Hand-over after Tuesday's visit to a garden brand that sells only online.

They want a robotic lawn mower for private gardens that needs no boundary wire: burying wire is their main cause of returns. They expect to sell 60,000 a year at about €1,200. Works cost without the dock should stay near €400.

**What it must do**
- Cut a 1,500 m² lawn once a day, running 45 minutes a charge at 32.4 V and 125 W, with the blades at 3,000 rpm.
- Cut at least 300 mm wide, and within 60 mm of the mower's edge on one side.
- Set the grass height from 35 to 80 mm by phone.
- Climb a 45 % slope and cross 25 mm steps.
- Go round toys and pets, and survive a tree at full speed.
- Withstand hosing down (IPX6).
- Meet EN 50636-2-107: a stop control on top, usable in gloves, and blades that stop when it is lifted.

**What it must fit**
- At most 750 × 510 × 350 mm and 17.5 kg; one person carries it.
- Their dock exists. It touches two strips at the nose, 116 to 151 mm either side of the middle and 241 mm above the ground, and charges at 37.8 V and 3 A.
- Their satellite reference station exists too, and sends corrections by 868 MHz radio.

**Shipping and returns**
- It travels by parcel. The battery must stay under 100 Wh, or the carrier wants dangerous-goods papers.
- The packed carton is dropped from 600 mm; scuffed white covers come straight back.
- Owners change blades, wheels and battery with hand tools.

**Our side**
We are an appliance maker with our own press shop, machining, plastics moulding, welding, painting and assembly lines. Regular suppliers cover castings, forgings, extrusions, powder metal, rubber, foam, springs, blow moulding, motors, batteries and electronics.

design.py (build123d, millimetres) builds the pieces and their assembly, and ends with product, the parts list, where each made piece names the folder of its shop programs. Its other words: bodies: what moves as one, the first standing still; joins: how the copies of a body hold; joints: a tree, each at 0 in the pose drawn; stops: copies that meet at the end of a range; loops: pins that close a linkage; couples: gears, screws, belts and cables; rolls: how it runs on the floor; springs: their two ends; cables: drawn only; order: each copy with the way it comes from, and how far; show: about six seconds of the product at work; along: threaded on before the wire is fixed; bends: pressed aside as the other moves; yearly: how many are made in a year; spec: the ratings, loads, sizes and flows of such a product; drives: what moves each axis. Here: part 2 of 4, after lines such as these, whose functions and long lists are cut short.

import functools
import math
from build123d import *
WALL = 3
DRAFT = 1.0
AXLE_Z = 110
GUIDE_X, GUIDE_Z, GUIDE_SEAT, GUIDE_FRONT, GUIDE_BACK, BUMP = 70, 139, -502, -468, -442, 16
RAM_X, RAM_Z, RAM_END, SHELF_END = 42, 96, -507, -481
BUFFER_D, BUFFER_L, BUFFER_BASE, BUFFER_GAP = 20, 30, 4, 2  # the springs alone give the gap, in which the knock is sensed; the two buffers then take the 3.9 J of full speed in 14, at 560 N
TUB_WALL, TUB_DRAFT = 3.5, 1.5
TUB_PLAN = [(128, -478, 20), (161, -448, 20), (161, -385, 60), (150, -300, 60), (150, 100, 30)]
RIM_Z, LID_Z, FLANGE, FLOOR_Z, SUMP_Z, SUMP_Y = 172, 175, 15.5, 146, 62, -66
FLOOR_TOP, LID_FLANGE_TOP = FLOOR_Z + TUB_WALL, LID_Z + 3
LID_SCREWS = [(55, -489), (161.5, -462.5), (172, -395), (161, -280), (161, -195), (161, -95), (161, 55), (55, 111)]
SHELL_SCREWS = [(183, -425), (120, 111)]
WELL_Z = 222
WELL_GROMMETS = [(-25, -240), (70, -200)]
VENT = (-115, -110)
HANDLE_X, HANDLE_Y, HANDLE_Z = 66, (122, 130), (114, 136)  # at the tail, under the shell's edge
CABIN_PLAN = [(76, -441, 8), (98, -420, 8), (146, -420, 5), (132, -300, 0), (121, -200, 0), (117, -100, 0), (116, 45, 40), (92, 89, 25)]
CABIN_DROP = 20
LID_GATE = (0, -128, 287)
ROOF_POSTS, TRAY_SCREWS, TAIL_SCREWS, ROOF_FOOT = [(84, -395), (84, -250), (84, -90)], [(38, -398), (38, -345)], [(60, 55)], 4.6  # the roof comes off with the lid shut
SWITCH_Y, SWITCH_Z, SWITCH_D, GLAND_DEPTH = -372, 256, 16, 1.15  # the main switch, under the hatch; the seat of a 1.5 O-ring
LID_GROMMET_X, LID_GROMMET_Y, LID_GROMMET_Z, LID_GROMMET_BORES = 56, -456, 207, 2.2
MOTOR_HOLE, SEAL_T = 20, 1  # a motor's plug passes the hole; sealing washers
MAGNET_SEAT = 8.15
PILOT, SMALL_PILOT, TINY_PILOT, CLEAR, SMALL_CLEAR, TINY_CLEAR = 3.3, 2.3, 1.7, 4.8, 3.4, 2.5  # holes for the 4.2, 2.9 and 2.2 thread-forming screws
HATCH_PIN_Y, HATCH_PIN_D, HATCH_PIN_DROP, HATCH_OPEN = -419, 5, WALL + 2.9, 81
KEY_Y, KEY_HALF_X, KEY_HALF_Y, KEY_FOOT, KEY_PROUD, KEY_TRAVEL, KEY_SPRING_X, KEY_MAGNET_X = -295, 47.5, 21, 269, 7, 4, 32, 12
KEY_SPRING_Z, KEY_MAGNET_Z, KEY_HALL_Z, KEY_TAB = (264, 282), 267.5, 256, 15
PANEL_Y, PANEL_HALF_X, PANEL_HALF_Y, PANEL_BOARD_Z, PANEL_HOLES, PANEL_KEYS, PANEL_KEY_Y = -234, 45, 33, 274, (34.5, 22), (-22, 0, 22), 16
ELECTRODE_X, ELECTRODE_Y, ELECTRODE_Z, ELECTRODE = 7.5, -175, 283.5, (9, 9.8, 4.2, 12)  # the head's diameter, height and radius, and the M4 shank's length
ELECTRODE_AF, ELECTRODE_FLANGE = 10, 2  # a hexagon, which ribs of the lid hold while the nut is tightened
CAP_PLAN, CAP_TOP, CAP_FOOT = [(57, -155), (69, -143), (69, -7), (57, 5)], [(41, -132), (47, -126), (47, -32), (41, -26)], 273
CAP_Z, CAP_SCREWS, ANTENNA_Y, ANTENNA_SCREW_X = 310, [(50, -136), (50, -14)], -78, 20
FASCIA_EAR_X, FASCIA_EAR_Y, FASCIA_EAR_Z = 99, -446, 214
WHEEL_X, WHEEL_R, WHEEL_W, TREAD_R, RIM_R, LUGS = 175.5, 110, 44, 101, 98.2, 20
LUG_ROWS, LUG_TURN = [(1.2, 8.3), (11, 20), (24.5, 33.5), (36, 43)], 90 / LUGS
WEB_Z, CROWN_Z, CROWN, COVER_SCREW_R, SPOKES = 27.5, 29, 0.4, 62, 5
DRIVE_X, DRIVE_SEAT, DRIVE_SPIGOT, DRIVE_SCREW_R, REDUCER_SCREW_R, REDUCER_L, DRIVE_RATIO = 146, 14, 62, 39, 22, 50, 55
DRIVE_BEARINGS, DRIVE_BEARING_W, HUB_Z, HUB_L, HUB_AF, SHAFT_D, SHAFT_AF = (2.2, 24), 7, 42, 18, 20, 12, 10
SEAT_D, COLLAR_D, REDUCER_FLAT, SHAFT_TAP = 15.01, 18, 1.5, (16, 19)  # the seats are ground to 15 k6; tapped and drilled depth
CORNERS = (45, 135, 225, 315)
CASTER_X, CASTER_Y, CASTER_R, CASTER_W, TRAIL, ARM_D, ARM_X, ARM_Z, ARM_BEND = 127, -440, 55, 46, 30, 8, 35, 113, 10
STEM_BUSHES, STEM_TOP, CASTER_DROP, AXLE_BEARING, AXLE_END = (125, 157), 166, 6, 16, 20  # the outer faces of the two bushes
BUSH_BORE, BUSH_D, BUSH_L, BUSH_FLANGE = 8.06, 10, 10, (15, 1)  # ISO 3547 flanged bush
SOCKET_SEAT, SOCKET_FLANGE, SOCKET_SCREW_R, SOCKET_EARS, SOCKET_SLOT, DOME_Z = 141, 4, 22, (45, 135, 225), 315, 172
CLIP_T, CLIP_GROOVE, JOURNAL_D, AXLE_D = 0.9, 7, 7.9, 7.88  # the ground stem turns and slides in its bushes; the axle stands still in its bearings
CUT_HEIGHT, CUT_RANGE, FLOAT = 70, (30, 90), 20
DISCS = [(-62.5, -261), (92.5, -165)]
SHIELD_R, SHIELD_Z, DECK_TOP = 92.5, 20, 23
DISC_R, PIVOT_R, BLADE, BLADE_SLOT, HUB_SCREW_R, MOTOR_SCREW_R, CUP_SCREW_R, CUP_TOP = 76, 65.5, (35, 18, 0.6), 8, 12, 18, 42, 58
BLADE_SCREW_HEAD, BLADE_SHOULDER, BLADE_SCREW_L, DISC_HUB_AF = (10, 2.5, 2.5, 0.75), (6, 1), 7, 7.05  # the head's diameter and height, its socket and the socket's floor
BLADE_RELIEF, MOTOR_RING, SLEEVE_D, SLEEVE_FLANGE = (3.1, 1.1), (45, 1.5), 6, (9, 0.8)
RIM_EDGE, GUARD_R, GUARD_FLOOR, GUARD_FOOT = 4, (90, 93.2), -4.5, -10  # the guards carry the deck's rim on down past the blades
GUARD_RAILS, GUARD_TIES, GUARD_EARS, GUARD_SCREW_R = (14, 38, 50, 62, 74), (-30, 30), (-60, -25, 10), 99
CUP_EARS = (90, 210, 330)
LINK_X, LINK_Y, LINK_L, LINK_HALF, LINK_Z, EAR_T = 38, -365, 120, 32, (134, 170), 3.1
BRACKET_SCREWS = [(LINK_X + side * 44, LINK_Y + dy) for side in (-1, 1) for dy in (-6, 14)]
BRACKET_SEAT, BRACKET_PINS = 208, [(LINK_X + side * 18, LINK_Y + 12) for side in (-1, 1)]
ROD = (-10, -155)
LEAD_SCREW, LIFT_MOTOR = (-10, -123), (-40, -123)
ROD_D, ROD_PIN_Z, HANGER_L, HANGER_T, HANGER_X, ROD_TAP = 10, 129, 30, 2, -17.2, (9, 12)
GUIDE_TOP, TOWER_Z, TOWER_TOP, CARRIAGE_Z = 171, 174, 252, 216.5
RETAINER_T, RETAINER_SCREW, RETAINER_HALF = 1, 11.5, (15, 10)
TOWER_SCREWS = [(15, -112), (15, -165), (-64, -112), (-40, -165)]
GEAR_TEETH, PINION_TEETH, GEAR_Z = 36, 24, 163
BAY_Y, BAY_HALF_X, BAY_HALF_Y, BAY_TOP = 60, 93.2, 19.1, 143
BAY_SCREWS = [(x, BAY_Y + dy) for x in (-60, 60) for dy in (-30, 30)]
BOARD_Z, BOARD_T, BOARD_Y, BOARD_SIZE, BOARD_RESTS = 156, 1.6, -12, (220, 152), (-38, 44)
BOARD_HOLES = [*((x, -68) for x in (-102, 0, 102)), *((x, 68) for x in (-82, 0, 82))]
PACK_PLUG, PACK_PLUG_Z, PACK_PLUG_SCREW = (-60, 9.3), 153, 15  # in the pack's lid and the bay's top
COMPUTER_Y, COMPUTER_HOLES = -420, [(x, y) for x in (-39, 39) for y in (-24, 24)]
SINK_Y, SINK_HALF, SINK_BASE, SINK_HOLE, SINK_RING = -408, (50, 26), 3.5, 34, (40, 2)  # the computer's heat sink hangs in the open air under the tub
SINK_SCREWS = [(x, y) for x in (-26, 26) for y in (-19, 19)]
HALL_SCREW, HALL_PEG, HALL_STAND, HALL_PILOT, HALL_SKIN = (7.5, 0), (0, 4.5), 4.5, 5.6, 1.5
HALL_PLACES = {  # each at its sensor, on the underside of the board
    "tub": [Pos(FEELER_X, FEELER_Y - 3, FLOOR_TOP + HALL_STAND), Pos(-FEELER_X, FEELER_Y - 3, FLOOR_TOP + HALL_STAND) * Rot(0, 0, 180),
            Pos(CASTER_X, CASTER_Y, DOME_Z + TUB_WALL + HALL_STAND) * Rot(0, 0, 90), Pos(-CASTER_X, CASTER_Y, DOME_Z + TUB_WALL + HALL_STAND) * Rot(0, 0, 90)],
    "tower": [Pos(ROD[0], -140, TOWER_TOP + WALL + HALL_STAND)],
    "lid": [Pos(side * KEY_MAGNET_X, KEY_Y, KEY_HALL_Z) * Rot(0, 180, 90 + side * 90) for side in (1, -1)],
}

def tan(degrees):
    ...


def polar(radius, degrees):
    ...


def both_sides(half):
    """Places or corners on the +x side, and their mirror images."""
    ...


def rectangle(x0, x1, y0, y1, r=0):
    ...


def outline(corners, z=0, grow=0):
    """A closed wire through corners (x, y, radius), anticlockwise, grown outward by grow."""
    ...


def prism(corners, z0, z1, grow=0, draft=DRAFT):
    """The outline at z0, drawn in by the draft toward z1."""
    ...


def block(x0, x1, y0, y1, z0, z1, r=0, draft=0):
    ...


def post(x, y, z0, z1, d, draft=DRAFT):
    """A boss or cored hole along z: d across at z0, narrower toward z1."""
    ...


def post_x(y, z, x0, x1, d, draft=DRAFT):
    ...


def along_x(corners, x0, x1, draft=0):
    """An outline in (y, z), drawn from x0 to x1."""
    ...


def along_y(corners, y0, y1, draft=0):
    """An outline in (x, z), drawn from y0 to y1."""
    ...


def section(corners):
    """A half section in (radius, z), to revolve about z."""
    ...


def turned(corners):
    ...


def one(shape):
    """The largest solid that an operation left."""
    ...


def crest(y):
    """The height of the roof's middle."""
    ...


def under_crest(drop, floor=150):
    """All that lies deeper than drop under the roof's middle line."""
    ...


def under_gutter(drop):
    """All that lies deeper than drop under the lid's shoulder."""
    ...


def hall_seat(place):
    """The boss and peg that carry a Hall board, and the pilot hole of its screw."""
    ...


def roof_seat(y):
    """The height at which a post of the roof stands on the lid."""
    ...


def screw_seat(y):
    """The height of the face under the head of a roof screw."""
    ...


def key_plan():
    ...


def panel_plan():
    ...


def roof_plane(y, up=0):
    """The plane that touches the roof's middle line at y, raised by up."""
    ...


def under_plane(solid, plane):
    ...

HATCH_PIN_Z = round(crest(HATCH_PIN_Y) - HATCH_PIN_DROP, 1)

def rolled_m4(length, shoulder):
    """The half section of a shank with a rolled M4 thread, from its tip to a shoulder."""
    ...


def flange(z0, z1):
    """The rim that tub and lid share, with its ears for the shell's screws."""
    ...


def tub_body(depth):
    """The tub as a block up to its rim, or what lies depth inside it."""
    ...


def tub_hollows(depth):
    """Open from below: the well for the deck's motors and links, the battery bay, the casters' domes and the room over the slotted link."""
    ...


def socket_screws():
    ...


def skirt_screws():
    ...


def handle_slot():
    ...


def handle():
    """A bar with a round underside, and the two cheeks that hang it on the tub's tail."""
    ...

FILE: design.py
def make_tub():
    plan, seat = both_sides(TUB_PLAN), DRIVE_X + DRIVE_SEAT
    solids, holes = handle(), [handle_slot(), *(post(side * 55, sum(HANDLE_Y) / 2, HANDLE_Z[0] - 1, HANDLE_Z[0] + 4, 2.4, 0) for side in (1, -1))]  # the handle drains
    for x, y in both_sides(LID_SCREWS):
        solids += [post(x, y, RIM_Z - 1, LID_Z, 8.4, 0), post(x, y, RIM_Z - 1, 159, 8.4)]
        holes += [post(x, y, LID_Z, 161, PILOT, 0)]
    for x, y in both_sides(SHELL_SCREWS):
        solids += [post(x, y, RIM_Z - 1, LID_Z, 8.4, 0)]
        holes += [post(x, y, 160, 180, CLEAR, 0)]
    for x, y in skirt_screws():
        solids += [block(x - math.copysign(14, x), x + math.copysign(6, x), y - 7, y + 7, RIM_Z - 3, RIM_Z, 4), post(x, y, RIM_Z - 1, FLOOR_Z, 9.4)]
        holes += [post(x, y, FLOOR_Z, 160.5, PILOT, 0), post(x, y, RIM_Z, 162.5, 5)]
    for x, y, z in [*((x, y, SOCKET_SEAT) for x, y in socket_screws()), *((x, y, BRACKET_SEAT) for x, y in BRACKET_SCREWS), *((x, y, SUMP_Z) for x, y in BAY_SCREWS)]:
        level = WELL_Z if z == BRACKET_SEAT else max(z, FLOOR_Z if z > SUMP_Z else z)  # blind from below
        solids += [post(x, y, level + 1, z, 8.6), post(x, y, level + 1, max(z + 16.5, level + 2), 8.6)]
        holes += [post(x, y, z, z + 14, PILOT, 0)]
    for x, y, floor in [*((x, BOARD_Y + y, FLOOR_Z if y < 0 else BAY_TOP) for x, y in BOARD_HOLES), *((x, COMPUTER_Y + y, FLOOR_Z) for x, y in COMPUTER_HOLES)]:
        solids += [post(x, y, BOARD_Z, floor + 1, 6, -DRAFT)]
        holes += [post(x, y, BOARD_Z, BOARD_Z - 8.4, SMALL_PILOT, 0)]
    for x, y in SINK_SCREWS:
        solids += [post(x, SINK_Y + y, FLOOR_Z + 1, BOARD_Z - 0.8, 6.4)]
        holes += [post(x, SINK_Y + y, FLOOR_Z, FLOOR_Z + 7.2, SMALL_PILOT, 0)]
    holes += [post(0, SINK_Y, FLOOR_Z, FLOOR_TOP, SINK_HOLE, -DRAFT), Pos(0, SINK_Y) * turned(rectangle(SINK_RING[0] / 2 - 0.2, SINK_RING[0] / 2 + 2.5, FLOOR_Z - 1, FLOOR_Z + 1.5))]
    for x, y in BRACKET_PINS:  # they find the link bracket before its screws do
        solids += [post(x, y, BRACKET_SEAT - 3, WELL_Z + 1, 4, -0.5), post(x, y, BRACKET_SEAT - 3, BRACKET_SEAT - 7, 4, 15)]
    for k, (x, y) in enumerate(TOWER_SCREWS):
        solids += [post(x, y, TOWER_Z, FLOOR_Z + 1, 8, -0.5)]
        holes += [post(x, y, TOWER_Z, FLOOR_TOP + 2, PILOT, 0)]
    for place in HALL_PLACES["tub"]:
        stands, hole = hall_seat(place)
        solids, holes = solids + stands, holes + [hole]
    for side in (1, -1):
        solids += [post_x(0, AXLE_Z, side * seat, side * 147, DRIVE_SPIGOT + 6, -DRAFT)]
        holes += [post_x(0, AXLE_Z, side * seat, side * 140, DRIVE_SPIGOT + 0.5, 0.5), post_x(0, AXLE_Z, side * seat, side * (seat - 3), DRIVE_SPIGOT + 2.3, 20)]  # with a lead-in for the O-ring
        for y, z in (polar(DRIVE_SCREW_R, a) for a in CORNERS):
            solids += [post_x(y, AXLE_Z + z, side * seat, side * 147.5, 8.4, -DRAFT), post_x(y * 0.88, AXLE_Z + z * 0.88, side * seat, side * 147.5, 5, -DRAFT)]
            holes += [post_x(y, AXLE_Z + z, side * seat, side * 147.4, PILOT, 0)]
        x = side * GUIDE_X  # the bumper's guide, and the post that its buffer meets
        solids += [along_y([(x - 7.3, GUIDE_Z - 6.8, 6.5), (x + 7.3, GUIDE_Z - 6.8, 6.5), (x + 7.6, FLOOR_Z + 1), (x - 7.6, FLOOR_Z + 1)], GUIDE_FRONT, GUIDE_BACK)]
        ram, face, foot = side * RAM_X, RAM_END + BUFFER_L + BUFFER_GAP, RAM_Z - BUFFER_D / 2 - 1
        brace = along_x([(face, foot - 2), (face + 6, foot - 2), (face + 39, FLOOR_Z + 2), (face, FLOOR_Z + 2)], -60, 60)
        solids += [block(ram - 11, ram + 11, face - 0.4, face + 3.2, FLOOR_Z + 1, foot, draft=0.5), *(block(rib - 1.5, rib + 1.5, face + 1, face + 45, FLOOR_Z + 1, foot, draft=0.5) & brace for rib in (ram - 7, ram + 7))]
        holes += [along_y(rectangle(x - 4.65, x + 4.65, GUIDE_Z - 4.15, GUIDE_Z + 4.15, 4.1), GUIDE_FRONT - 1, GUIDE_BACK + 1)]  # a slot, for a knock on one corner
        x = side * CASTER_X  # ribs from the caster's dome to the walls, and the lead-in at its mouth
        holes += [post(x, CASTER_Y, FLOOR_Z, FLOOR_Z + 1, 29, 45)]
        solids += [one(block(*plan_, FLOOR_Z + 1, RIM_Z - 4, draft=0.7) & tub_body(TUB_WALL / 2)) for plan_ in ((x - 1.3, x + 1.3, CASTER_Y - 50, CASTER_Y), (x, x + side * 50, CASTER_Y - 1.3, CASTER_Y + 1.3))]
        x, y = PACK_PLUG[0] + side * PACK_PLUG_SCREW, BAY_Y + PACK_PLUG[1]
        solids += [post(x, y, PACK_PLUG_Z, BAY_TOP + 1, 6, -DRAFT)]
        holes += [post(x, y, PACK_PLUG_Z, PACK_PLUG_Z - 8.2, SMALL_PILOT, 0)]
    solids += [post(*LIFT_MOTOR, GEAR_Z - 0.6, FLOOR_Z + 1, 8, -DRAFT)]  # it keeps the pinion on its shaft
    holes += [post(*LIFT_MOTOR, GEAR_Z, FLOOR_TOP, 4.8)]
    solids += [post(*ROD, 158, GUIDE_TOP - 5, 16, 0.5), post(*ROD, 158, GUIDE_TOP, 21, 0.5), post(*LEAD_SCREW, FLOOR_Z + 1, 157, 21.4)]  # the lift rod's guide, and the seat into which the screw's bearing slips
    solids += [post(ROD[0] + side * RETAINER_SCREW, ROD[1], 158, GUIDE_TOP, 5.4, 0.5) for side in (1, -1)]
    holes += [post(*ROD, 150, GUIDE_TOP, ROD_D + 0.25, 0), post(*ROD, GUIDE_TOP, GUIDE_TOP - 4, 16, 0), post(*ROD, GUIDE_TOP, GUIDE_TOP - 0.8, 16.8, 30),
              *(post(ROD[0] + side * RETAINER_SCREW, ROD[1], GUIDE_TOP, GUIDE_TOP - 6.5, TINY_PILOT, 0) for side in (1, -1)),
              post(*LEAD_SCREW, 157, 152, 16.1, 0), post(*LEAD_SCREW, 157, 156.2, 16.9, 30), post(*LEAD_SCREW, 157, FLOOR_TOP, 13, 0)]
    solids += [block(x - 1.1, x + 1.1, -56, BAY_Y - BAY_HALF_Y - 2, SUMP_Z + 1, SUMP_Z + 17, draft=0.7) for x in (-75, -25, 25, 75)]  # ribs in the sump
    edge = BOARD_SIZE[0] / 2  # ribs beside the drives stiffen their seats, and stand under the main board's plugs
    slope = along_y(both_sides([(160, SUMP_Z), (160, AXLE_Z), (edge, BOARD_Z)]), -100, 100) & tub_body(TUB_WALL / 2)
    solids += [one(block(side * (edge - 16), side * 160, y - 0.9, y + 0.9, BOARD_Z, SUMP_Z + 1, draft=-0.55) & slope) for side in (1, -1) for y in BOARD_RESTS]
    solids += [block(-145.6, 145.6, y - 1.1, y + 1.1, SUMP_Z + 1, SUMP_Z + 16, draft=0.7) for y in (-28, 6)]
    holes += [post(*VENT, 140, 152, 12, 0), Pos(PACK_PLUG[0], BAY_Y + PACK_PLUG[1]) * block(-11.3, 11.3, -5.3, 5.3, BAY_TOP - 1, BAY_TOP + 4, 2.3),
              *(post(x, y, WELL_Z - 1, WELL_Z + 4, MOTOR_HOLE, 0) for x, y in WELL_GROMMETS)]
    with BuildPart() as part:
        add(tub_body(0))
        add([one(f - prism(plan, 160, 180, -1.5, 0)) for f in flange(RIM_Z - 3, RIM_Z)])
        add(prism(plan, RIM_Z - 1, LID_Z, 6.6, 0) - prism(plan, RIM_Z - 1, LID_Z, 4.6, 0))  # the outer wall of the seal's groove
        add(tub_body(TUB_WALL), mode=Mode.SUBTRACT)
        add([one(h & block(-200, 200, -500, 0, LID_Z - 1, 240)) for h in tub_hollows(TUB_WALL) if h.bounding_box().max.Z > LID_Z + 1])  # the well rises past the rim
        add(tub_hollows(0), mode=Mode.SUBTRACT)
        add(solids)
        add(holes, mode=Mode.SUBTRACT)
    return part.part


def make_main_seal():
    """A silicone ring of 30 Shore A, 4 high, that the lid squeezes to 3."""
    with BuildPart() as part:
        add(prism(both_sides(TUB_PLAN), 0, 4, 3.7, 0))
        add(prism(both_sides(TUB_PLAN), 0, 4, 0.9, 0), mode=Mode.SUBTRACT)
    return part.part


@functools.cache
def lid_body(depth):
    """The lid as a block from its flange up, or what lies depth inside it."""
    with BuildPart() as part:
        add(prism(both_sides(TUB_PLAN), LID_Z, 260, -depth, 3) & under_gutter(depth * 1.05))
        add(prism(both_sides(CABIN_PLAN), LID_Z, 280, -depth, 1.5) & under_crest(CABIN_DROP + depth))
        add([under_plane(prism(panel_plan(), 250, 300, 0.6 - depth, 1), roof_plane(PANEL_Y, -2 - depth)),
             prism(rectangle(-19, 19, ELECTRODE_Y - 11, ELECTRODE_Y + 11, 8), 250, ELECTRODE_Z - depth, -depth), post(0, SWITCH_Y, SWITCH_Z - depth, 240, 36 - 2 * depth, -DRAFT),
             prism(both_sides(CAP_PLAN), CAP_FOOT - depth, 245, -depth, -DRAFT),
             *(post(side * LID_GROMMET_X, LID_GROMMET_Y, LID_GROMMET_Z - depth, 185, 25 - 2 * depth, -DRAFT) for side in (1, -1))])
    return part.part


def make_lid():
    top = under_crest(CABIN_DROP + WALL / 2)
    solids, holes = [], [post(x, y, 170, 179, CLEAR, 0) for x, y in both_sides(LID_SCREWS + SHELL_SCREWS)]
    solids += [post(*LID_GATE, CAP_FOOT - 1, 4.2, -DRAFT)]  # the stub of the sprue, under the cap
    for x, y in both_sides(ROOF_POSTS):
        solids += [post(x, y, roof_seat(y) - 2.5, roof_seat(y), 9, 0), post(x, y, roof_seat(y), roof_seat(y) + 3, PILOT - 0.4, 5)]
    for x, y in both_sides(TRAY_SCREWS + TAIL_SCREWS):  # blind from above
        seat, middle = screw_seat(y) - ROOF_FOOT, crest(y) - CABIN_DROP - WALL / 2
        solids += [post(x, y, middle, z, 8.6) for z in (seat, seat - 15.5)]
        holes += [post(x, y, seat, seat - 13, PILOT, 0)]
    drain = block(-2, 2, KEY_Y - KEY_HALF_Y - 5, KEY_Y - KEY_HALF_Y + 5, 238, 292, draft=-DRAFT)
    solids += [one(prism(key_plan(), 275, 250, 2, -0.5) - prism(key_plan(), 275, 250, 0.5, 0.5) - drain - top)]  # the key's guide, open at its low end
    half_gap = ELECTRODE_X - ELECTRODE_AF / 2 - 0.15
    solids += [block(-half_gap, half_gap, ELECTRODE_Y - 4, ELECTRODE_Y + 4, ELECTRODE_Z - 1, ELECTRODE_Z + ELECTRODE_FLANGE)]  # between the electrodes' hexagons
    holes += [post(0, SWITCH_Y, SWITCH_Z + 1, SWITCH_Z - WALL - 1, SWITCH_D + 0.2, 0), post(0, SWITCH_Y, SWITCH_Z + 1, SWITCH_Z - GLAND_DEPTH, SWITCH_D + 3.9, 0)]
    for side in (1, -1):
        solids += [block(side * (2 * ELECTRODE_X - half_gap), side * (2 * ELECTRODE_X - half_gap + 2), ELECTRODE_Y - 4, ELECTRODE_Y + 4, ELECTRODE_Z - 1, ELECTRODE_Z + ELECTRODE_FLANGE),
                   one(block(side * 60.5, side * 64.5, HATCH_PIN_Y - 8, HATCH_PIN_Y + 8, HATCH_PIN_Z + 0.8, 235, draft=-0.5) - top),
                   one(block(side * 15, side * 45, HATCH_PIN_Y - 2.75, HATCH_PIN_Y + 0.25, HATCH_PIN_Z - 10.5, 235, draft=-0.5) - top),  # the hatch opens to here
                   one(post(side * KEY_SPRING_X, KEY_Y, KEY_SPRING_Z[0], 250, 9, 0) - top), post(side * KEY_SPRING_X, KEY_Y, KEY_SPRING_Z[0] - 1, KEY_SPRING_Z[0] + 4, 6.2),
                   one(post(side * FASCIA_EAR_X, FASCIA_EAR_Y, FASCIA_EAR_Z, 190, 6.5, -DRAFT) - under_gutter(WALL / 2))]
        r = HATCH_PIN_D / 2
        notch = [(HATCH_PIN_Y - r - 0.15, HATCH_PIN_Z - r, r), (HATCH_PIN_Y + r + 0.15, HATCH_PIN_Z - r, r), (HATCH_PIN_Y + r + 0.25, HATCH_PIN_Z + 3), (HATCH_PIN_Y - r - 0.25, HATCH_PIN_Z + 3)]
        holes += [along_x(notch, side * 59, side * 66), block(side * (KEY_HALF_X - 1), side * (KEY_HALF_X + 5), KEY_Y - KEY_TAB - 0.5, KEY_Y + KEY_TAB + 0.5, KEY_FOOT - KEY_TRAVEL, 280, draft=-DRAFT),
                  post(side * KEY_SPRING_X, KEY_Y, KEY_SPRING_Z[0] + 4, KEY_SPRING_Z[0] - 2, 3.2, 0.5),
                  post(side * FASCIA_EAR_X, FASCIA_EAR_Y, FASCIA_EAR_Z, FASCIA_EAR_Z - 9, SMALL_PILOT, 0), post(side * LID_GROMMET_X, LID_GROMMET_Y, 200, 210, 12, 0),
                  post(side * ELECTRODE_X, ELECTRODE_Y, 278, 290, 4.3, 0), post(side * ELECTRODE_X, ELECTRODE_Y, ELECTRODE_Z + 1, ELECTRODE_Z - GLAND_DEPTH, 7.9, 0),
                  post(side * ANTENNA_SCREW_X, ANTENNA_Y, 265, 280, SMALL_CLEAR, 0)]
    for x, y in both_sides([(PANEL_HOLES[0], PANEL_Y + way * PANEL_HOLES[1]) for way in (-1, 1)]):
        solids += [under_plane(post(x, y, PANEL_BOARD_Z + BOARD_T, 295, 6, -DRAFT), roof_plane(PANEL_Y, -3))]
        holes += [post(x, y, PANEL_BOARD_Z, PANEL_BOARD_Z + BOARD_T + 5.6, TINY_PILOT, 0)]
    for place in HALL_PLACES["lid"]:
        stands, hole = hall_seat(place)
        pip = place * post(*HALL_SCREW, -HALL_STAND, -HALL_PILOT - HALL_SKIN, 5)  # on the outside: it keeps the pilot hole blind
        solids, holes = solids + [pip, *(one(stand & top) for stand in stands)], holes + [hole]
    holes += [block(-29.5, 29.5, PANEL_Y - 25, PANEL_Y + 25, 277, 295, 3), post(0, ANTENNA_Y, 265, 280, 9, 0), *(post(x, y, 265, 280, SMALL_CLEAR, 0) for x, y in both_sides(CAP_SCREWS))]
    with BuildPart() as part:
        add([lid_body(0), *flange(LID_Z, LID_FLANGE_TOP)])
        add(lid_body(WALL), mode=Mode.SUBTRACT)
        add(solids)
        add(holes, mode=Mode.SUBTRACT)
    return part.part


# ---------------------------------------------------------------- drive wheels: z runs outward along the axle
def wheel_rim():
    """The crowned face on which the tyre is moulded."""
    return [(RIM_R - CROWN, 1.5), (RIM_R, CROWN_Z), (RIM_R - CROWN, WHEEL_W - 1.5)]


def make_tyre():
    with BuildPart() as part:
        revolve(section([(RIM_R - 3, 0), (TREAD_R - 0.5, 0), (TREAD_R, 0.5), (TREAD_R, WHEEL_W - 0.5), (TREAD_R - 0.5, WHEEL_W), (RIM_R - 3, WHEEL_W), (RIM_R - 3, WHEEL_W - 1.5), *wheel_rim()[::-1], (RIM_R - 3, 1.5)]), Axis.Z)
        for row, (z0, z1) in enumerate(LUG_ROWS):
            root = Plane.YZ * outline(rectangle(-7.2, 7.2, max(z0 - 1.6, 0.6), min(z1 + 1.6, WHEEL_W - 0.6)), TREAD_R - 0.6)
            tip = Plane.YZ * outline(rectangle(-2.8, 2.8, z0, z1), WHEEL_R)
            with PolarLocations(0, LUGS, start_angle=LUG_TURN + row % 2 * 180 / LUGS):
                add(Solid.make_loft([root, tip], ruled=True))
    return part.part


def hexagon(across_flats):
    return [polar(across_flats / math.sqrt(3), a) for a in range(0, 360, 60)]


def make_wheel():
    """A rim on a web with ribs."""
    hub_z0, hub_z1 = DRIVE_X + HUB_Z + 3 - WHEEL_X, DRIVE_X + HUB_Z + HUB_L - WHEEL_X
    with BuildPart() as part:
        revolve(section([(0, WEB_Z), (RIM_R - 3.9, WEB_Z), (RIM_R - 3.5, 1.5), *wheel_rim(), (RIM_R - 3.6, WHEEL_W - 1.5), (RIM_R - 3.9, hub_z1), (0, hub_z1)]), Axis.Z)
        add(prism(hexagon(HUB_AF + 7.2), WEB_Z + 1, hub_z0))
        rib = Solid.make_loft([outline(rectangle(12.5, RIM_R - 3, -1.2, 1.2), WEB_Z + 1), outline(rectangle(12.5, RIM_R - 3, -1, 1), hub_z0 + 1)])
        with PolarLocations(0, 2 * SPOKES, start_angle=90 / SPOKES):
            add(rib)
        add(post(0, 0, WEB_Z + 1, hub_z0 + 1, 92, 0.5) - post(0, 0, WEB_Z + 1, hub_z0 + 1, 87.2, -0.5))
        add([prism(hexagon(HUB_AF), 0, 50, draft=0), prism(hexagon(HUB_AF + 1.2), hub_z0, hub_z0 + 1.5, draft=25)], mode=Mode.SUBTRACT)  # with a lead-in for the hub
        with PolarLocations(COVER_SCREW_R, SPOKES):
            Cylinder(SMALL_CLEAR / 2, 100, mode=Mode.SUBTRACT)
    return part.part


def make_wheel_cover():
    """A dish with five spokes."""
    web = DRIVE_X + HUB_Z + HUB_L - WHEEL_X
    with BuildPart() as part:
        revolve(section([(16, 47), (18.4, 47), (18.6, 48), (70, 51.5), (76.2, 51.5), (77.6, 48.2), (90.6, 41), (90.8, 38), (93.2, 38), (93.2, 40), (93, 42.6, 2), (79.8, 49.8), (78.2, 54, 1.5),
                         (70, 54), (16, 50.4)]), Axis.Z)
        with BuildSketch(Plane.XY.offset(40)), PolarLocations(0, SPOKES, start_angle=180 / SPOKES):
            add(Face(outline([(30, -6, 3), (64, -26, 4), (70, 0, 40), (64, 26, 4), (30, 6, 3)])))
        extrude(amount=20, mode=Mode.SUBTRACT)
        add([post(*polar(COVER_SCREW_R, a * 360 / SPOKES), web, 52, 5.8, -0.6) for a in range(SPOKES)])
        add([post(*polar(COVER_SCREW_R, a * 360 / SPOKES), web, web + 8, SMALL_PILOT + 0.1, 0.6) for a in range(SPOKES)], mode=Mode.SUBTRACT)
    return part.part


def make_hub_cap():
    with BuildPart() as part:
        revolve(section([(0, 50.8), (14.2, 50.4), (14.4, 44), (15.7, 44), (16.3, 46), (16.3, 46.9), (15.9, 46.9), (15.9, 50.45), (18, 50.55), (18, 52, 1), (0, 52.8)]), Axis.Z)
    return part.part


def double_d(d, across_flats, z0, z1):
    """A round shaft with two flats."""
    return one(post(0, 0, z0, z1, d, 0) & block(-d, d, -across_flats / 2, across_flats / 2, z0, z1))


def make_wheel_hub():
    with BuildPart() as part:
        add([post(0, 0, 0, 3, 30, 0), prism(hexagon(HUB_AF + 0.09), 3, HUB_L, draft=0)])
        add(double_d(SHAFT_D + 0.1, SHAFT_AF + 0.1, 0, HUB_L), mode=Mode.SUBTRACT)
    return part.part


SHAFT_Z = (-9, HUB_Z + HUB_L - 0.5)
COLLAR_Z, SEAT_LEAD_IN = (DRIVE_BEARINGS[0] + DRIVE_BEARING_W, DRIVE_BEARINGS[1]), (0.4, 1.5)


def make_wheel_shaft():
    """z = 0 is the reducer's face."""
    (z0, z1), (c0, c1), (tapped, drilled), (step, run), r, seat = SHAFT_Z, COLLAR_Z, SHAFT_TAP, SEAT_LEAD_IN, SHAFT_D / 2, SEAT_D / 2
    with BuildPart() as part:
        revolve(section([(0, z0), (r - 0.6, z0), (r, z0 + 0.6), (r, REDUCER_FLAT), (seat - step, REDUCER_FLAT), (seat, REDUCER_FLAT + step), (seat, c0), (COLLAR_D / 2, c0), (COLLAR_D / 2, c1), (seat, c1),
                         (seat, HUB_Z - run), (seat - step, HUB_Z), (r, HUB_Z), (r, z1 - 0.6), (r - 0.6, z1), (3, z1), (3, z1 - tapped), (2.5, z1 - tapped), (2.5, z1 - drilled), (0, z1 - drilled - 1.5)]), Axis.Z)
        add([block(-8, 8, side * SHAFT_AF / 2, side * 8, *ends) for side in (1, -1) for ends in ((z0, REDUCER_FLAT), (HUB_Z, z1))], mode=Mode.SUBTRACT)
    return part.part


HOUSING_L, FLANGE_R, BEARING_BORE, SEAL_BORE, RING_GROOVE = 40, 44.5, 28, 24, (4.5, 8.65, 57.5)


def drive_housing(stock):
    """The die casting; stock stands on the faces that are turned."""
    r, (g0, g1, root), shoulder = DRIVE_SPIGOT / 2, RING_GROOVE, DRIVE_BEARINGS[1] + DRIVE_BEARING_W
    if stock:
        inside = [(SEAL_BORE / 2 - 0.9, HOUSING_L), (SEAL_BORE / 2 - 0.5, shoulder - 0.6), (BEARING_BORE / 2 - 1.2, shoulder - 0.6), (BEARING_BORE / 2 - 0.4, -stock)]
        spigot = [(r + 0.3, -stock), (r + 0.7, DRIVE_SEAT), (FLANGE_R + 0.5, DRIVE_SEAT), (FLANGE_R + 0.35, DRIVE_SEAT + 4)]
    else:
        inside = [(SEAL_BORE / 2, HOUSING_L), (SEAL_BORE / 2, shoulder), (BEARING_BORE / 2, shoulder), (BEARING_BORE / 2, 0.5), (BEARING_BORE / 2 + 0.5, 0)]
        spigot = [(r - 1, 0), (r, 1), (r, g0), (root / 2, g0), (root / 2, g1), (r, g1), (r, DRIVE_SEAT), (FLANGE_R, DRIVE_SEAT), (FLANGE_R, DRIVE_SEAT + 4)]
    with BuildPart() as part:
        revolve(section([*spigot, (26.8, DRIVE_SEAT + 4, 1), (26.2, 4, 0.3), (17.9, 4, 0.3), (16.7, HOUSING_L, 1), *inside]), Axis.Z)
        with PolarLocations(0, 4):
            add(block(17, 27.5, -1.7, 1.7, 3, DRIVE_SEAT + 2, draft=2))
        for angle in CORNERS:
            add([post(*polar(REDUCER_SCREW_R, angle), 4, -1, 4.9, 2), post(*polar(DRIVE_SCREW_R, angle), DRIVE_SEAT + 4, DRIVE_SEAT - 1, 5.2, 2)], mode=Mode.SUBTRACT)
    return part.part


def make_drive_housing():
    return drive_housing(0)


def make_reducer_housing():
    with BuildPart() as part:
        revolve(section([(10.3, 2), (10.3, -46.2), (4.4, -46.2), (4.4, -REDUCER_L), (26, -REDUCER_L), (26, 0), (BEARING_BORE / 2 - 0.02, 0), (BEARING_BORE / 2 - 0.02, 2)]), Axis.Z)
        add([post(*polar(REDUCER_SCREW_R, a), 0, -9, 4, 0) for a in CORNERS], mode=Mode.SUBTRACT)
    return part.part


def make_reducer_carrier():
    with BuildPart() as part:
        add(post(0, 0, -46, 1, 20.4, 0))
        add(post(0, 0, -46, -37.8, 8.7, 0), mode=Mode.SUBTRACT)  # the sun pinion runs in here
        add(double_d(SHAFT_D + 0.06, SHAFT_AF + 0.06, SHAFT_Z[0] - 0.5, 1), mode=Mode.SUBTRACT)
    return part.part


def make_drive_stator():
    """Case, windings, bearings, Hall board and holding brake; z = 0 is its face."""
    with BuildPart() as part:
        revolve(section([(3.05, 0), (3.05, -6), (13.5, -6), (13.5, -46), (3.05, -46), (3.05, -56), (16, -56), (16, -61), (0, -61), (0, -82), (23.6, -82, 3), (25, -4), (26, -4), (26, 0)]), Axis.Z)
    return part.part


def make_drive_rotor():
    """Magnets, shaft, brake disc and sun pinion."""
    with BuildPart() as part:
        revolve(section([(0, -60.8), (15.5, -60.8), (15.5, -56.2), (3, -56.2), (3, -45.8), (13, -45.8), (13, -6.2), (3, -6.2), (3, 1), (4.2, 1), (4.2, 12), (0, 12)]), Axis.Z)
    return part.part


# ---------------------------------------------------------------- casters: the origin is on the lawn under the stem
def arm_corners():
    return [Vector(0, 0, STEM_TOP), Vector(0, 0, ARM_Z), Vector(ARM_X, 0, ARM_Z), Vector(ARM_X, TRAIL, CASTER_R), Vector(-AXLE_END, TRAIL, CASTER_R)]


STEM_CLIP = STEM_BUSHES[1] + CASTER_DROP  # above both bushes, where the stem isn't bent
CAP_SEAT = STEM_CLIP + 2
AXLE_CLIPS = (-AXLE_BEARING - CLIP_T - 0.1, AXLE_BEARING + 0.1)
STEM_JOURNAL, AXLE_JOURNAL = (STEM_BUSHES[0] - 0.5, STEM_TOP), (-AXLE_END, AXLE_CLIPS[1] + CLIP_T / 2)


def make_caster_arm():
    """One rod is stem, arm and axle; it is hardened, for the knock of a step."""
    with BuildPart() as part:
        with BuildLine() as path:
            FilletPolyline(*arm_corners(), radius=ARM_BEND)
        with BuildSketch(Plane.XY.offset(STEM_TOP)):
            Circle(ARM_D / 2)
        sweep(path=path.wire())
        grooves = [turned(rectangle(CLIP_GROOVE / 2, ARM_D, STEM_CLIP - 0.05, STEM_CLIP + CLIP_T + 0.05))]  # for E-clips, DIN 6799
        grooves += [post_x(TRAIL, CASTER_R, x - 0.05, x + CLIP_T + 0.05, 10, 0) - post_x(TRAIL, CASTER_R, x - 1, x + 2, CLIP_GROOVE, 0) for x in AXLE_CLIPS]
        add(grooves, mode=Mode.SUBTRACT)
        add([turned(rectangle(JOURNAL_D / 2, ARM_D, *STEM_JOURNAL)), Pos(0, TRAIL, CASTER_R) * Rot(0, 90, 0) * turned(rectangle(AXLE_D / 2, ARM_D, *AXLE_JOURNAL))], mode=Mode.SUBTRACT)
    return part.part


def caster_rim():
    """The face on which the tyre is moulded."""
    return [(46, -CASTER_W / 2 + 3), (50.2, -CASTER_W / 2 + 3), (51, 0), (50.2, CASTER_W / 2 - 3), (46, CASTER_W / 2 - 3)]


def make_caster_wheel():
    with BuildPart() as part:
        half = [(47.2, CASTER_W / 2 - 3), (46.8, 1.5), (13.7, 1.5), (13.5, AXLE_BEARING), (11.4, AXLE_BEARING), (11.02, AXLE_BEARING - 0.4), (10.955, AXLE_BEARING - 7), (10.3, AXLE_BEARING - 7)]
        revolve(section([*((r, -z) for r, z in half[::-1]), *caster_rim()[1:4], *half, (10.1, 0)]), Axis.Z)
        for side in (1, -1):
            with PolarLocations(0, 6):
                add(block(12.6, 48, -1.1, 1.1, 0, side * 13, draft=DRAFT))
    return part.part


def make_caster_tyre():
    with BuildPart() as part:
        half = CASTER_W / 2
        revolve(section([(47.2, -half), (CASTER_R - 0.9, -half, 6.5), (CASTER_R, 0), (CASTER_R - 0.9, half, 6.5), (47.2, half), (47.2, half - 3), *caster_rim()[3:0:-1], (47.2, 3 - half)]), Axis.Z)
    return part.part

def make_stem_cap():
    """Over the magnet, it carries the nose's weight from the tub's dome to the stem."""
    with BuildPart() as part:
        revolve(section([(4.15, STEM_CLIP + CLIP_T), (7.2, STEM_CLIP + CLIP_T), (7.2, CAP_SEAT), (5.9, CAP_SEAT), (5.75, DOME_Z - 0.5), (3, DOME_Z), (0, DOME_Z), (0, STEM_TOP + 4), (4.07, STEM_TOP + 4)]), Axis.Z)
    return part.part


def make_stem_bush():
    """It stands on its flange, and is sold oversize for an H7 bore."""
    (flange_d, flange_t), bore, r = BUSH_FLANGE, BUSH_BORE / 2, BUSH_D / 2 + 0.04
    return bought_round([(bore, 0), (flange_d / 2, 0), (flange_d / 2, flange_t), (r, flange_t), (r, BUSH_L - 0.5), (r - 0.3, BUSH_L), (bore, BUSH_L)])


def caster_socket(stock):
    """The inner tube carries the stem's two bushes, and is reamed by stock."""
    (low, high), web, top, mouth, bore = STEM_BUSHES, SOCKET_SEAT - 3, DOME_Z - 1, BUSH_D / 2 + 0.5, BUSH_D / 2 - stock
    foot, head, lead_in = low + BUSH_FLANGE[1], high - BUSH_FLANGE[1], 0.5 + stock
    waist = [(bore - 0.15, SOCKET_SEAT - 1)] if stock else []
    with BuildPart() as part:
        revolve(section([(mouth, foot), (7.4, foot), (7.6, web), (11, web), (11.2, foot), (13.5, foot), (13.75, web), (13.75, SOCKET_SEAT), (13.48, top - 0.8), (13, top), (11.3, top), (11, SOCKET_SEAT),
                         (7.6, SOCKET_SEAT), (7.4, head), (mouth, head), (bore, head - lead_in), *waist, (bore, foot + lead_in)]), Axis.Z)
        with PolarLocations(0, 6):
            add([block(6.5, 12, -1, 1, SOCKET_SEAT - 1, z, draft=DRAFT) for z in (foot + 1, head - 1)])
        add(Rot(0, 0, SOCKET_SLOT) * block(0, 20, -7.5, 7.5, high + 2, DOME_Z, draft=-DRAFT), mode=Mode.SUBTRACT)  # the stem's clip goes in here
        with BuildSketch(Plane.XY.offset(SOCKET_SEAT)):
            Circle(17)
            for angle in SOCKET_EARS:
                SlotCenterPoint(polar(SOCKET_SCREW_R - 4, angle), polar(SOCKET_SCREW_R, angle), 11)
                with Locations(polar(SOCKET_SCREW_R, angle)):
                    Circle(CLEAR / 2, mode=Mode.SUBTRACT)
            Circle(12, mode=Mode.SUBTRACT)
        extrude(amount=-SOCKET_FLANGE)
    return part.part


def make_caster_socket():
    return caster_socket(0)


# ---------------------------------------------------------------- cutting deck
DECK_PIN_Y, HANGER_PIN_Z = LINK_Y + LINK_L, ROD_PIN_Z - HANGER_L - CUT_HEIGHT
EAR_X = LINK_HALF + 0.3  # the inner face of a link's ear


def shield_plan():
    """A stadium round both discs."""
    (x0, y0), (x1, y1) = DISCS
    angle, half = math.degrees(math.atan2(y1 - y0, x1 - x0)), math.hypot(x1 - x0, y1 - y0) / 2
    return Pos((x0 + x1) / 2, (y0 + y1) / 2) * Rot(0, 0, angle), rectangle(-half - SHIELD_R, half + SHIELD_R, -SHIELD_R, SHIELD_R, SHIELD_R - 0.5)


def link_ear(y, holes, root, reach, x0, x1):
    """A plate for the links' two pin holes, from x0 to x1 at the first of them. reach: to the front and to the back, at its root."""
    tip, way = holes[-1] + math.copysign(9, holes[-1] - root), math.copysign(1, x1 - x0)
    plate = along_x([(y - reach[0], root), (y + reach[1], root), (y + 9, tip, 8), (y - 9, tip, 8)], x0 - way, x1 + way)
    thicker, thinner = (way * abs(z - holes[0]) * tan(0.55) for z in (root, tip))
    return one(plate & along_y([(x0 - thicker, root), (x1 + thicker, root), (x1 - thinner, tip), (x0 + thinner, tip)], y - 60, y + 60))


def pin_holes(y, z, length=60):
    """A link's pin is held by its head and its clip. It is tight in the ear under its head, so that it doesn't turn, and slips through the other."""
    return [post_x(y, z, LINK_X + side * (EAR_X - 1), LINK_X + side * length, d, 0) for side, d in ((1, 5.93), (-1, 6.15))]


def guard_places():
    """A guard's +x points away from the mower's middle."""
    return [Pos(x, y) * Rot(0, 0, 180 * (x < 0)) for x, y in DISCS]


def guard_ears():
    return [place * Rot(0, 0, angle) for place in guard_places() for angle in GUARD_EARS]


def make_blade_guard():
    """A wall round the outer side of a disc and a grid under it; fingers stay out, the grass stands up between the rails, and a hump lifts the deck by their sloping ends."""
    (inner, outer), runner, first = GUARD_R, GUARD_RAILS[0], GUARD_RAILS[1]
    dish = [(0, GUARD_FOOT), (outer - 7, GUARD_FOOT), (outer, GUARD_FLOOR), (outer + 0.2, RIM_EDGE), (0, RIM_EDGE)]
    grid = [block(x - 1.9, x + 1.9, -100, 100, GUARD_FLOOR, GUARD_FOOT, draft=2) for x in GUARD_RAILS]
    grid += [block(runner, 100, y - 1.5, y + 1.5, GUARD_FLOOR, GUARD_FLOOR - 3, draft=2) for y in GUARD_TIES]
    grid += [block(first, 100, -100, 100, GUARD_FLOOR, GUARD_FOOT, draft=2) - post(0, 0, GUARD_FLOOR, GUARD_FOOT, 2 * outer - 15, -2)]
    with BuildPart() as part:
        add([*grid, block(runner - 1.9, 100, -100, 100, GUARD_FLOOR, RIM_EDGE, draft=-2) - post(0, 0, GUARD_FLOOR, RIM_EDGE, 2 * inner, -DRAFT)])
        add(turned(dish), mode=Mode.INTERSECT)
        for angle in GUARD_EARS:
            add(Rot(0, 0, angle) * prism([(inner + 1.5, -8), (GUARD_SCREW_R + 5.5, -5.5, 5), (GUARD_SCREW_R + 5.5, 5.5, 5), (inner + 1.5, 8)], RIM_EDGE, RIM_EDGE - WALL))
            add(post(*polar(GUARD_SCREW_R, angle), 0, RIM_EDGE, CLEAR, 0), mode=Mode.SUBTRACT)
    return part.part


def make_deck():
    place, plan = shield_plan()
    pins = [z - CUT_HEIGHT for z in LINK_Z]
    with BuildPart() as part:
        add(place * prism(plan, RIM_EDGE, DECK_TOP, 0.4, 2))
        add(place * prism(plan, RIM_EDGE, SHIELD_Z, 0.4 - WALL, 2), mode=Mode.SUBTRACT)
        for ear in guard_ears():
            add([ear * post(GUARD_SCREW_R, 0, RIM_EDGE, SHIELD_Z, 8.6), ear * block(SHIELD_R - 1.5, GUARD_SCREW_R - 2.5, -1.5, 1.5, RIM_EDGE, SHIELD_Z - 1, draft=DRAFT)])
            add(ear * post(GUARD_SCREW_R, 0, RIM_EDGE, SHIELD_Z - 2, PILOT, 0), mode=Mode.SUBTRACT)
        add([place * block(-44, 44, y - 1.1, y + 1.1, DECK_TOP - 1, FLOOR_Z - CUT_RANGE[1] - FLOAT - 0.5, draft=DRAFT) for y in (-20, 0, 20)])  # the ribs are its last stop, under the tub
        for side in (1, -1):
            x = LINK_X + side * EAR_X
            add(link_ear(DECK_PIN_Y, pins, DECK_TOP - 1, (26, 26), x, x + side * EAR_T))
        add(block(LINK_X - EAR_X - 1, LINK_X + EAR_X + 1, DECK_PIN_Y + 7.2, DECK_PIN_Y + 10.6, DECK_TOP - 1, pins[1] - 4, draft=0.5))  # ties the ears
        lug = [(ROD[1] - 9, DECK_TOP - 1), (ROD[1] + 9, DECK_TOP - 1), (ROD[1] + 5, HANGER_PIN_Z + 5, 4.5), (ROD[1] - 5, HANGER_PIN_Z + 5, 4.5)]
        add([along_x(lug, x + 1, x - 4) & block(x, x - 3, ROD[1] - 20, ROD[1] + 20, DECK_TOP - 1, 40, draft=0.6) for x in (HANGER_X - 0.2, HANGER_X - 7.2)])
        for x, y in DISCS:
            with Locations((x, y)):
                add(turned([(24, SHIELD_Z + 1), (24.2, 13), (25.8, 13), (26, SHIELD_Z + 1)]))  # the labyrinth
                add(turned(rectangle(MOTOR_RING[0] / 2 - 0.2, MOTOR_RING[0] / 2 + 1.8, DECK_TOP - 1.15, DECK_TOP + 1)), mode=Mode.SUBTRACT)  # for the O-ring under the motor
                add([post(0, 0, 15, 30, 22.2, 0), *(post(*polar(MOTOR_SCREW_R, a), 15, 30, SLEEVE_D - 0.08, 0) for a in CORNERS),
                     *(post(*polar(CUP_SCREW_R, a), 15, 30, SMALL_CLEAR, 0) for a in CUP_EARS)], mode=Mode.SUBTRACT)
        add([*(hole for z in pins for hole in pin_holes(DECK_PIN_Y, z)), post_x(ROD[1], HANGER_PIN_Z, -40, 0, 4.15, 0),
             block(HANGER_X - 0.2, HANGER_X + HANGER_T + 1, ROD[1] - 20, ROD[1] + 9, 15, 25)], mode=Mode.SUBTRACT)
    return part.part


def make_motor_cup():
    """It stands on the deck at z = 0, on an O-ring."""
    with BuildPart() as part:
        revolve(section([(MOTOR_HOLE / 2, CUP_TOP - WALL), (29.4, CUP_TOP - WALL, 2), (30.4, 0), (32.2, 0), (32.3, 1.5), (34.9, 1.5), (35, 0), (37, 0), (36.9, 4), (32.9, 4), (31.9, CUP_TOP, 4), (MOTOR_HOLE / 2, CUP_TOP)]), Axis.Z)
        with PolarLocations(0, 3, start_angle=CUP_EARS[0]):
            add([post(CUP_SCREW_R, 0, 0, 10, 7), block(35.5, CUP_SCREW_R - 2, -1.2, 1.2, 0, 3.8, draft=DRAFT), block(31.5, CUP_SCREW_R - 2, -1, 1, 3, 9, draft=DRAFT)])
            add(post(CUP_SCREW_R, 0, 0, 8, SMALL_PILOT, 0), mode=Mode.SUBTRACT)
    return part.part


def make_disc_stator():
    """Case, windings, two sealed bearings and Hall board; z = 0 is its face."""
    with BuildPart() as part:
        revolve(section([(5.05, -2), (11, -2), (11, 0), (27, 0), (27, 47, 3), (0, 47), (0, 43), (4.05, 43), (4.05, 37), (13.2, 37), (13.2, 7), (5.05, 7)]), Axis.Z)
        add([post(*polar(MOTOR_SCREW_R, a), 0, 8, 4, 0) for a in CORNERS], mode=Mode.SUBTRACT)
    return part.part


DISC_HUB_Z = (7, 11, 16, 20.5)  # pilot, flange and neck


def make_disc_rotor():
    """Magnets and shaft, with a hexagon and an M6 end for the hub; z = 0 is the motor's face."""
    seat, foot = DISC_HUB_Z[3] - DECK_TOP, DISC_HUB_Z[0] - DECK_TOP
    with BuildPart() as part:
        revolve(section([(0, seat), (5, seat), (5, 7.2), (12.7, 7.2), (12.7, 36.8), (4, 36.8), (4, 42), (0, 42)]), Axis.Z)
        add([prism(hexagon(6.96), seat, foot + 1, draft=0), post(0, 0, foot + 1, foot - 6.5, 6, 0)])
    return part.part


def make_disc_hub():
    z0, z1, z2, z3 = DISC_HUB_Z
    with BuildPart() as part:
        revolve(section([(0, z0), (6.5, z0), (7, z0 + 0.5), (7, z1), (17, z1), (17, z2), (7, z2), (7, z3), (0, z3)]), Axis.Z)
        add(prism(hexagon(DISC_HUB_AF), z0, z3, draft=0), mode=Mode.SUBTRACT)
        with PolarLocations(HUB_SCREW_R, 3):
            Cylinder(2, 50, mode=Mode.SUBTRACT)
    return part.part


def make_cutting_disc():
    with BuildPart() as part:
        revolve(section([(7.1, 8), (30, 8, 8), (49, 2, 8), (DISC_R, 2), (DISC_R - 0.1, 7), (DISC_R - 2, 7), (DISC_R - 2.1, 5), (49.5, 5, 5), (30.5, 11), (29.6, 11), (29.4, 16), (27.8, 16),
                         (27.6, 11), (7.1, 11)]), Axis.Z)
        with PolarLocations(PIVOT_R, 3):
            add([post(0, 0, 3, 10.5, 10.5), post(0, 0, 3, 1, 14, 20)])
            add(post(0, 0, 1, 9, 5, 0), mode=Mode.SUBTRACT)
        with PolarLocations(HUB_SCREW_R, 3):
            Cylinder(2.25, 50, mode=Mode.SUBTRACT)
    return part.part


def make_blade():
    """Flung out, the inner end of its slot lies on the screw at the origin. Both long edges are ground."""
    length, width, t = BLADE
    with BuildPart() as part:
        with BuildSketch(), Locations((BLADE_SLOT / 2, 0)):
            RectangleRounded(length, width, 0.5)
            SlotCenterToCenter(BLADE_SLOT, 6.2, mode=Mode.SUBTRACT)
        extrude(amount=t)
        add([along_x([(side * width / 2, 0), (side * width / 2, t), (side * (width / 2 - t / tan(20)), t)], -30, 30) for side in (1, -1)], mode=Mode.SUBTRACT)
    return part.part


def make_blade_screw():
    """An M4 shoulder screw; it points to -z, and its shoulder seats on the insert."""
    (d, height, socket, floor), (shoulder_d, shoulder_l), (root, relief) = BLADE_SCREW_HEAD, BLADE_SHOULDER, BLADE_RELIEF
    with BuildPart() as part:
        revolve(section([*rolled_m4(BLADE_SCREW_L, -shoulder_l)[:3], (2, -shoulder_l - relief), (root / 2, -shoulder_l - relief), (root / 2, -shoulder_l), (shoulder_d / 2, -shoulder_l), (shoulder_d / 2, 0), (d / 2, 0), (d / 2, 1), (3, height), (0, height)]), Axis.Z)
        add(prism(hexagon(socket), height, floor, draft=0), mode=Mode.SUBTRACT)
    return part.part


def make_lift_link():
    """An H-frame; its first pin lies along x through the origin."""
    with BuildPart() as part:
        for side in (1, -1):
            add([post_x(y, 0, side * LINK_HALF, side * (LINK_HALF - 13), 12.5, 0) for y in (0, LINK_L)])
            add([block(side * (LINK_HALF - 0.5), side * (LINK_HALF - 4), 3, LINK_L - 3, 0, way * 5.5, draft=DRAFT) for way in (1, -1)])
        add(block(-LINK_HALF + 2, LINK_HALF - 2, 9, LINK_L - 9, -1.3, 1.3))
        diagonal = math.hypot(2 * LINK_HALF - 8, LINK_L - 26) / 2
        add([Pos(0, LINK_L / 2) * Rot(0, 0, side * 30.5) * block(-1, 1, -diagonal, diagonal, 0, way * 4.5, draft=DRAFT) for side in (1, -1) for way in (1, -1)])
        add([post_x(y, 0, -40, 40, 6.2, 0) for y in (0, LINK_L)], mode=Mode.SUBTRACT)
    return part.part


def make_link_bracket():
    with BuildPart() as part:
        add(block(LINK_X - 50, LINK_X + 50, LINK_Y - 12, LINK_Y + 20, BRACKET_SEAT, BRACKET_SEAT - 3, 6))
        for side in (1, -1):
            x = LINK_X + side * EAR_X
            add(link_ear(LINK_Y, LINK_Z[::-1], BRACKET_SEAT - 1, (11.5, 19), x, x + side * EAR_T))
        add(block(LINK_X - EAR_X - 1, LINK_X + EAR_X + 1, LINK_Y - 9.9, LINK_Y - 6.7, BRACKET_SEAT - 1, LINK_Z[0] + 6, draft=0.5))  # ties the ears
        add([*(hole for z in LINK_Z for hole in pin_holes(LINK_Y, z)), *(post(x, y, 200, 210, CLEAR, 0) for x, y in BRACKET_SCREWS),
             *(post(x, y, 200, 210, 4.3, 0) for x, y in BRACKET_PINS)], mode=Mode.SUBTRACT)
    return part.part


LINK_PIN, HANGER_PIN = (6, 2 * (EAR_X + EAR_T) + 0.4, 5), (4, 12.6, 3.2)  # diameter, grip, groove


def headed_pin(d, grip, groove):
    """A clevis pin for an E-clip, DIN 6799; it points to -z."""
    r, end = d / 2, -grip - 3
    with BuildPart() as part:
        revolve(section([(0, end), (r - 0.5, end), (r, end + 0.5), (r, -grip - 0.75), (groove / 2, -grip - 0.75), (groove / 2, -grip), (r, -grip), (r, 0), (r + 1.5, 0), (r + 1.5, 1.6, 0.5), (0, 1.6)]), Axis.Z)
    return part.part


def make_link_pin():
    return headed_pin(*LINK_PIN)


def make_hanger_pin():
    return headed_pin(*HANGER_PIN)


# ---------------------------------------------------------------- lift
def make_slotted_link():
    """It hangs from the lift rod at the origin; the deck's pin rides up the slot."""
    with BuildPart() as part:
        with BuildSketch():
            with Locations((0, -HANGER_L / 2)):
                RectangleRounded(11, HANGER_L + 10.6, 5)
            Circle(2.1, mode=Mode.SUBTRACT)
            with Locations((0, FLOAT / 2 - HANGER_L)):
                SlotCenterToCenter(FLOAT - 0.2, 4.2, rotation=90, mode=Mode.SUBTRACT)
        extrude(amount=HANGER_T)
    return part.part


ROD_L = CARRIAGE_Z - ROD_PIN_Z + 5


def make_lift_rod():
    r, (tapped, drilled) = ROD_D / 2, ROD_TAP
    with BuildPart() as part:
        revolve(section([(0, 0), (r - 0.8, 0), (r, 0.8), (r, ROD_L - 0.8), (r - 0.8, ROD_L), (2, ROD_L), (2, ROD_L - tapped),
                         (1.65, ROD_L - tapped), (1.65, ROD_L - drilled), (0, ROD_L - drilled - 1)]), Axis.Z)
        add(post_x(0, 5, -6, 6, 4.1, 0), mode=Mode.SUBTRACT)
    return part.part


def retainer_plan():
    return rectangle(-RETAINER_HALF[0], RETAINER_HALF[0], -RETAINER_HALF[1], RETAINER_HALF[1], 5)


def retainer_holes():
    return [(0, 0, ROD_D + 2), *((side * RETAINER_SCREW, 0, TINY_CLEAR) for side in (1, -1))]


def make_seal_retainer():
    """It shuts the rod's wiper in its seat, and is the carriage's lower stop."""
    with BuildPart() as part:
        extrude(Face(outline(retainer_plan())), amount=RETAINER_T)
        add([post(x, y, 0, RETAINER_T, d, 0) for x, y, d in retainer_holes()], mode=Mode.SUBTRACT)
    return part.part


def make_lift_carriage():
    """It lies on the nut's flange, about the screw's axis, and carries the rod."""
    reach = ROD[1] - LEAD_SCREW[1]
    plan = rectangle(-11.5, 11.5, reach - 9, 11.5, 8)
    with BuildPart() as part:
        add(prism(plan, 0, 10))
        add(prism(plan, 10, 3, -2.2), mode=Mode.SUBTRACT)
        add([post(0, reach, 0, -4.5, 16.6), post(0, -17, 2, 10, 11.8), post(0, 0, 2, 10, 14), *(block(side * 6, side * 10.5, -2.6, 2.6, 2, 10, draft=DRAFT) for side in (1, -1))])
        add([post(0, 0, 0, 10, 10.6, 0.6), post(0, reach, -4.5, 0, ROD_D + 0.2, 0.6), post(0, reach, 0, 4, 4.5, 0), post(0, -17, 10, 6, MAGNET_SEAT, 0.6), post(0, -17, 0, 4, 7),
             *(post(side * 8, 0, 0, 7.5, SMALL_PILOT + 0.1, 0.6) for side in (1, -1))], mode=Mode.SUBTRACT)
    return part.part


def hood_plan():
    return rectangle(LEAD_SCREW[0] - 13.5, LEAD_SCREW[0] + 13.5, ROD[1] - 11.5, LEAD_SCREW[1] + 13.5, 8)


def make_lift_tower():
    (x, y), hood = LEAD_SCREW, hood_plan()
    with BuildPart() as part:
        add(prism([(-46, -171, 5), (21, -171, 5), (21, -105, 5), (-70, -105, 5), (-70, -130, 5)], TOWER_Z, TOWER_Z + 3, draft=0))
        add(prism(hood, TOWER_Z + 1, TOWER_TOP + WALL, WALL, 0.6))
        add(prism(hood, TOWER_Z, TOWER_TOP, 0, 0.6), mode=Mode.SUBTRACT)
        top = CARRIAGE_Z + 10 + CUT_RANGE[1] - CUT_HEIGHT
        add([post(x, y, TOWER_TOP + 1, TOWER_TOP + 7, 9.5), *(block(x + side * 9.6, x + side * 13.4, y - 1.2, y + 1.2, TOWER_TOP + 1, top, draft=0.5) for side in (1, -1))])  # journal and upper stops
        stands, hole = hall_seat(HALL_PLACES["tower"][0])
        add(stands)
        add([hole, post(x, y, TOWER_TOP, TOWER_TOP + 7, 5.15, 0), post(*LIFT_MOTOR, 170, 180, 7.1, 0), *(post(LIFT_MOTOR[0], LIFT_MOTOR[1] + way * 8.5, 170, 180, SMALL_CLEAR, 0) for way in (1, -1)),
             *(post(*at, 170, 180, CLEAR, 0) for at in TOWER_SCREWS)], mode=Mode.SUBTRACT)
    return part.part


def gear_outline(teeth, backlash=0.16):
    """Module 1, 20 degrees; a tooth lies on +x."""
    pitch, involute = teeth / 2, lambda a: math.tan(a) - a
    base, root, tip = pitch * math.cos(math.radians(20)), pitch - 1.25, pitch + 1
    half = lambda r: math.degrees((math.pi / 2 - backlash) / teeth + involute(math.radians(20)) - involute(math.acos(min(base / r, 1))))
    radii, edges = (root, pitch - 0.1, tip), []
    for k in range(teeth):
        at = lambda r, way, tooth=k: polar(r, tooth * 360 / teeth + way * half(r))
        edges += [Edge.make_three_point_arc(*(at(r, -1) for r in radii)), Edge.make_line(at(tip, -1), at(tip, 1)),
                  Edge.make_three_point_arc(*(at(r, 1) for r in radii[::-1])), Edge.make_line(at(root, 1), at(root, -1, k + 1))]
    return Face(Wire(edges))


def d_shaft(d, flat, z0, z1, draft=0):
    """A round shaft with one flat."""
    return one(post(0, 0, z0, z1, d, draft) & block(-d, flat - d / 2, -d, d, z0, z1, draft=draft))


def make_screw_gear():
    with BuildPart() as part:
        extrude(gear_outline(GEAR_TEETH), amount=7)
        add([turned([(4.9, z0), (14.2, z0), (14.1, z1), (5, z1)]) for z0, z1 in ((0, 2.2), (7, 4.8))], mode=Mode.SUBTRACT)
        add(post(0, 0, 0, 157 - GEAR_Z, 9.2, 3))
        add(d_shaft(6.03, 5.55, 7, -7, -0.55), mode=Mode.SUBTRACT)
    return part.part


def make_motor_pinion():
    with BuildPart() as part:
        extrude(gear_outline(PINION_TEETH), amount=7)
        add(turned([(4.3, 0), (8.6, 0), (8.5, 4.4), (4.4, 4.4)]), mode=Mode.SUBTRACT)
        add(d_shaft(3.92, 3.43, 0, 7), mode=Mode.SUBTRACT)
    return part.part


def make_lead_screw():
    """Tr8 x 2, with a journal at each end."""
    with BuildPart() as part:
        add([post(0, 0, 152, 157, 5.006, 0), d_shaft(6, 5.52, 157, GEAR_Z + 7), post(0, 0, GEAR_Z + 7, TOWER_TOP - 0.5, 8, 0), post(0, 0, TOWER_TOP - 0.5, TOWER_TOP + 6, 5, 0)])
    return part.part


def make_lead_nut():
    with BuildPart() as part:
        revolve(section([(4, -3.5), (11, -3.5), (11, 0), (5.1, 0), (5.1, 10), (4, 10)]), Axis.Z)
        add([post(side * 8, 0, -4, 0, 3.5, 0) for side in (1, -1)], mode=Mode.SUBTRACT)
    return part.part


def make_lift_motor():
    with BuildPart() as part:
        revolve(section([(2.05, -2.5), (3.5, -2.5), (3.5, 0), (12.5, 0), (12.5, 21), (12.2, 21), (12.2, 52), (11, 52), (11, 63), (0, 63), (0, 8), (2.05, 8)]), Axis.Z)
        add([post(0, way * 8.5, 0, 6, 3, 0) for way in (1, -1)], mode=Mode.SUBTRACT)
    return part.part


def make_lift_motor_shaft():
    with BuildPart() as part:
        add([post(0, 0, 7.9, -5, 4, 0), d_shaft(4, 3.5, -5, -14)])
    return part.part
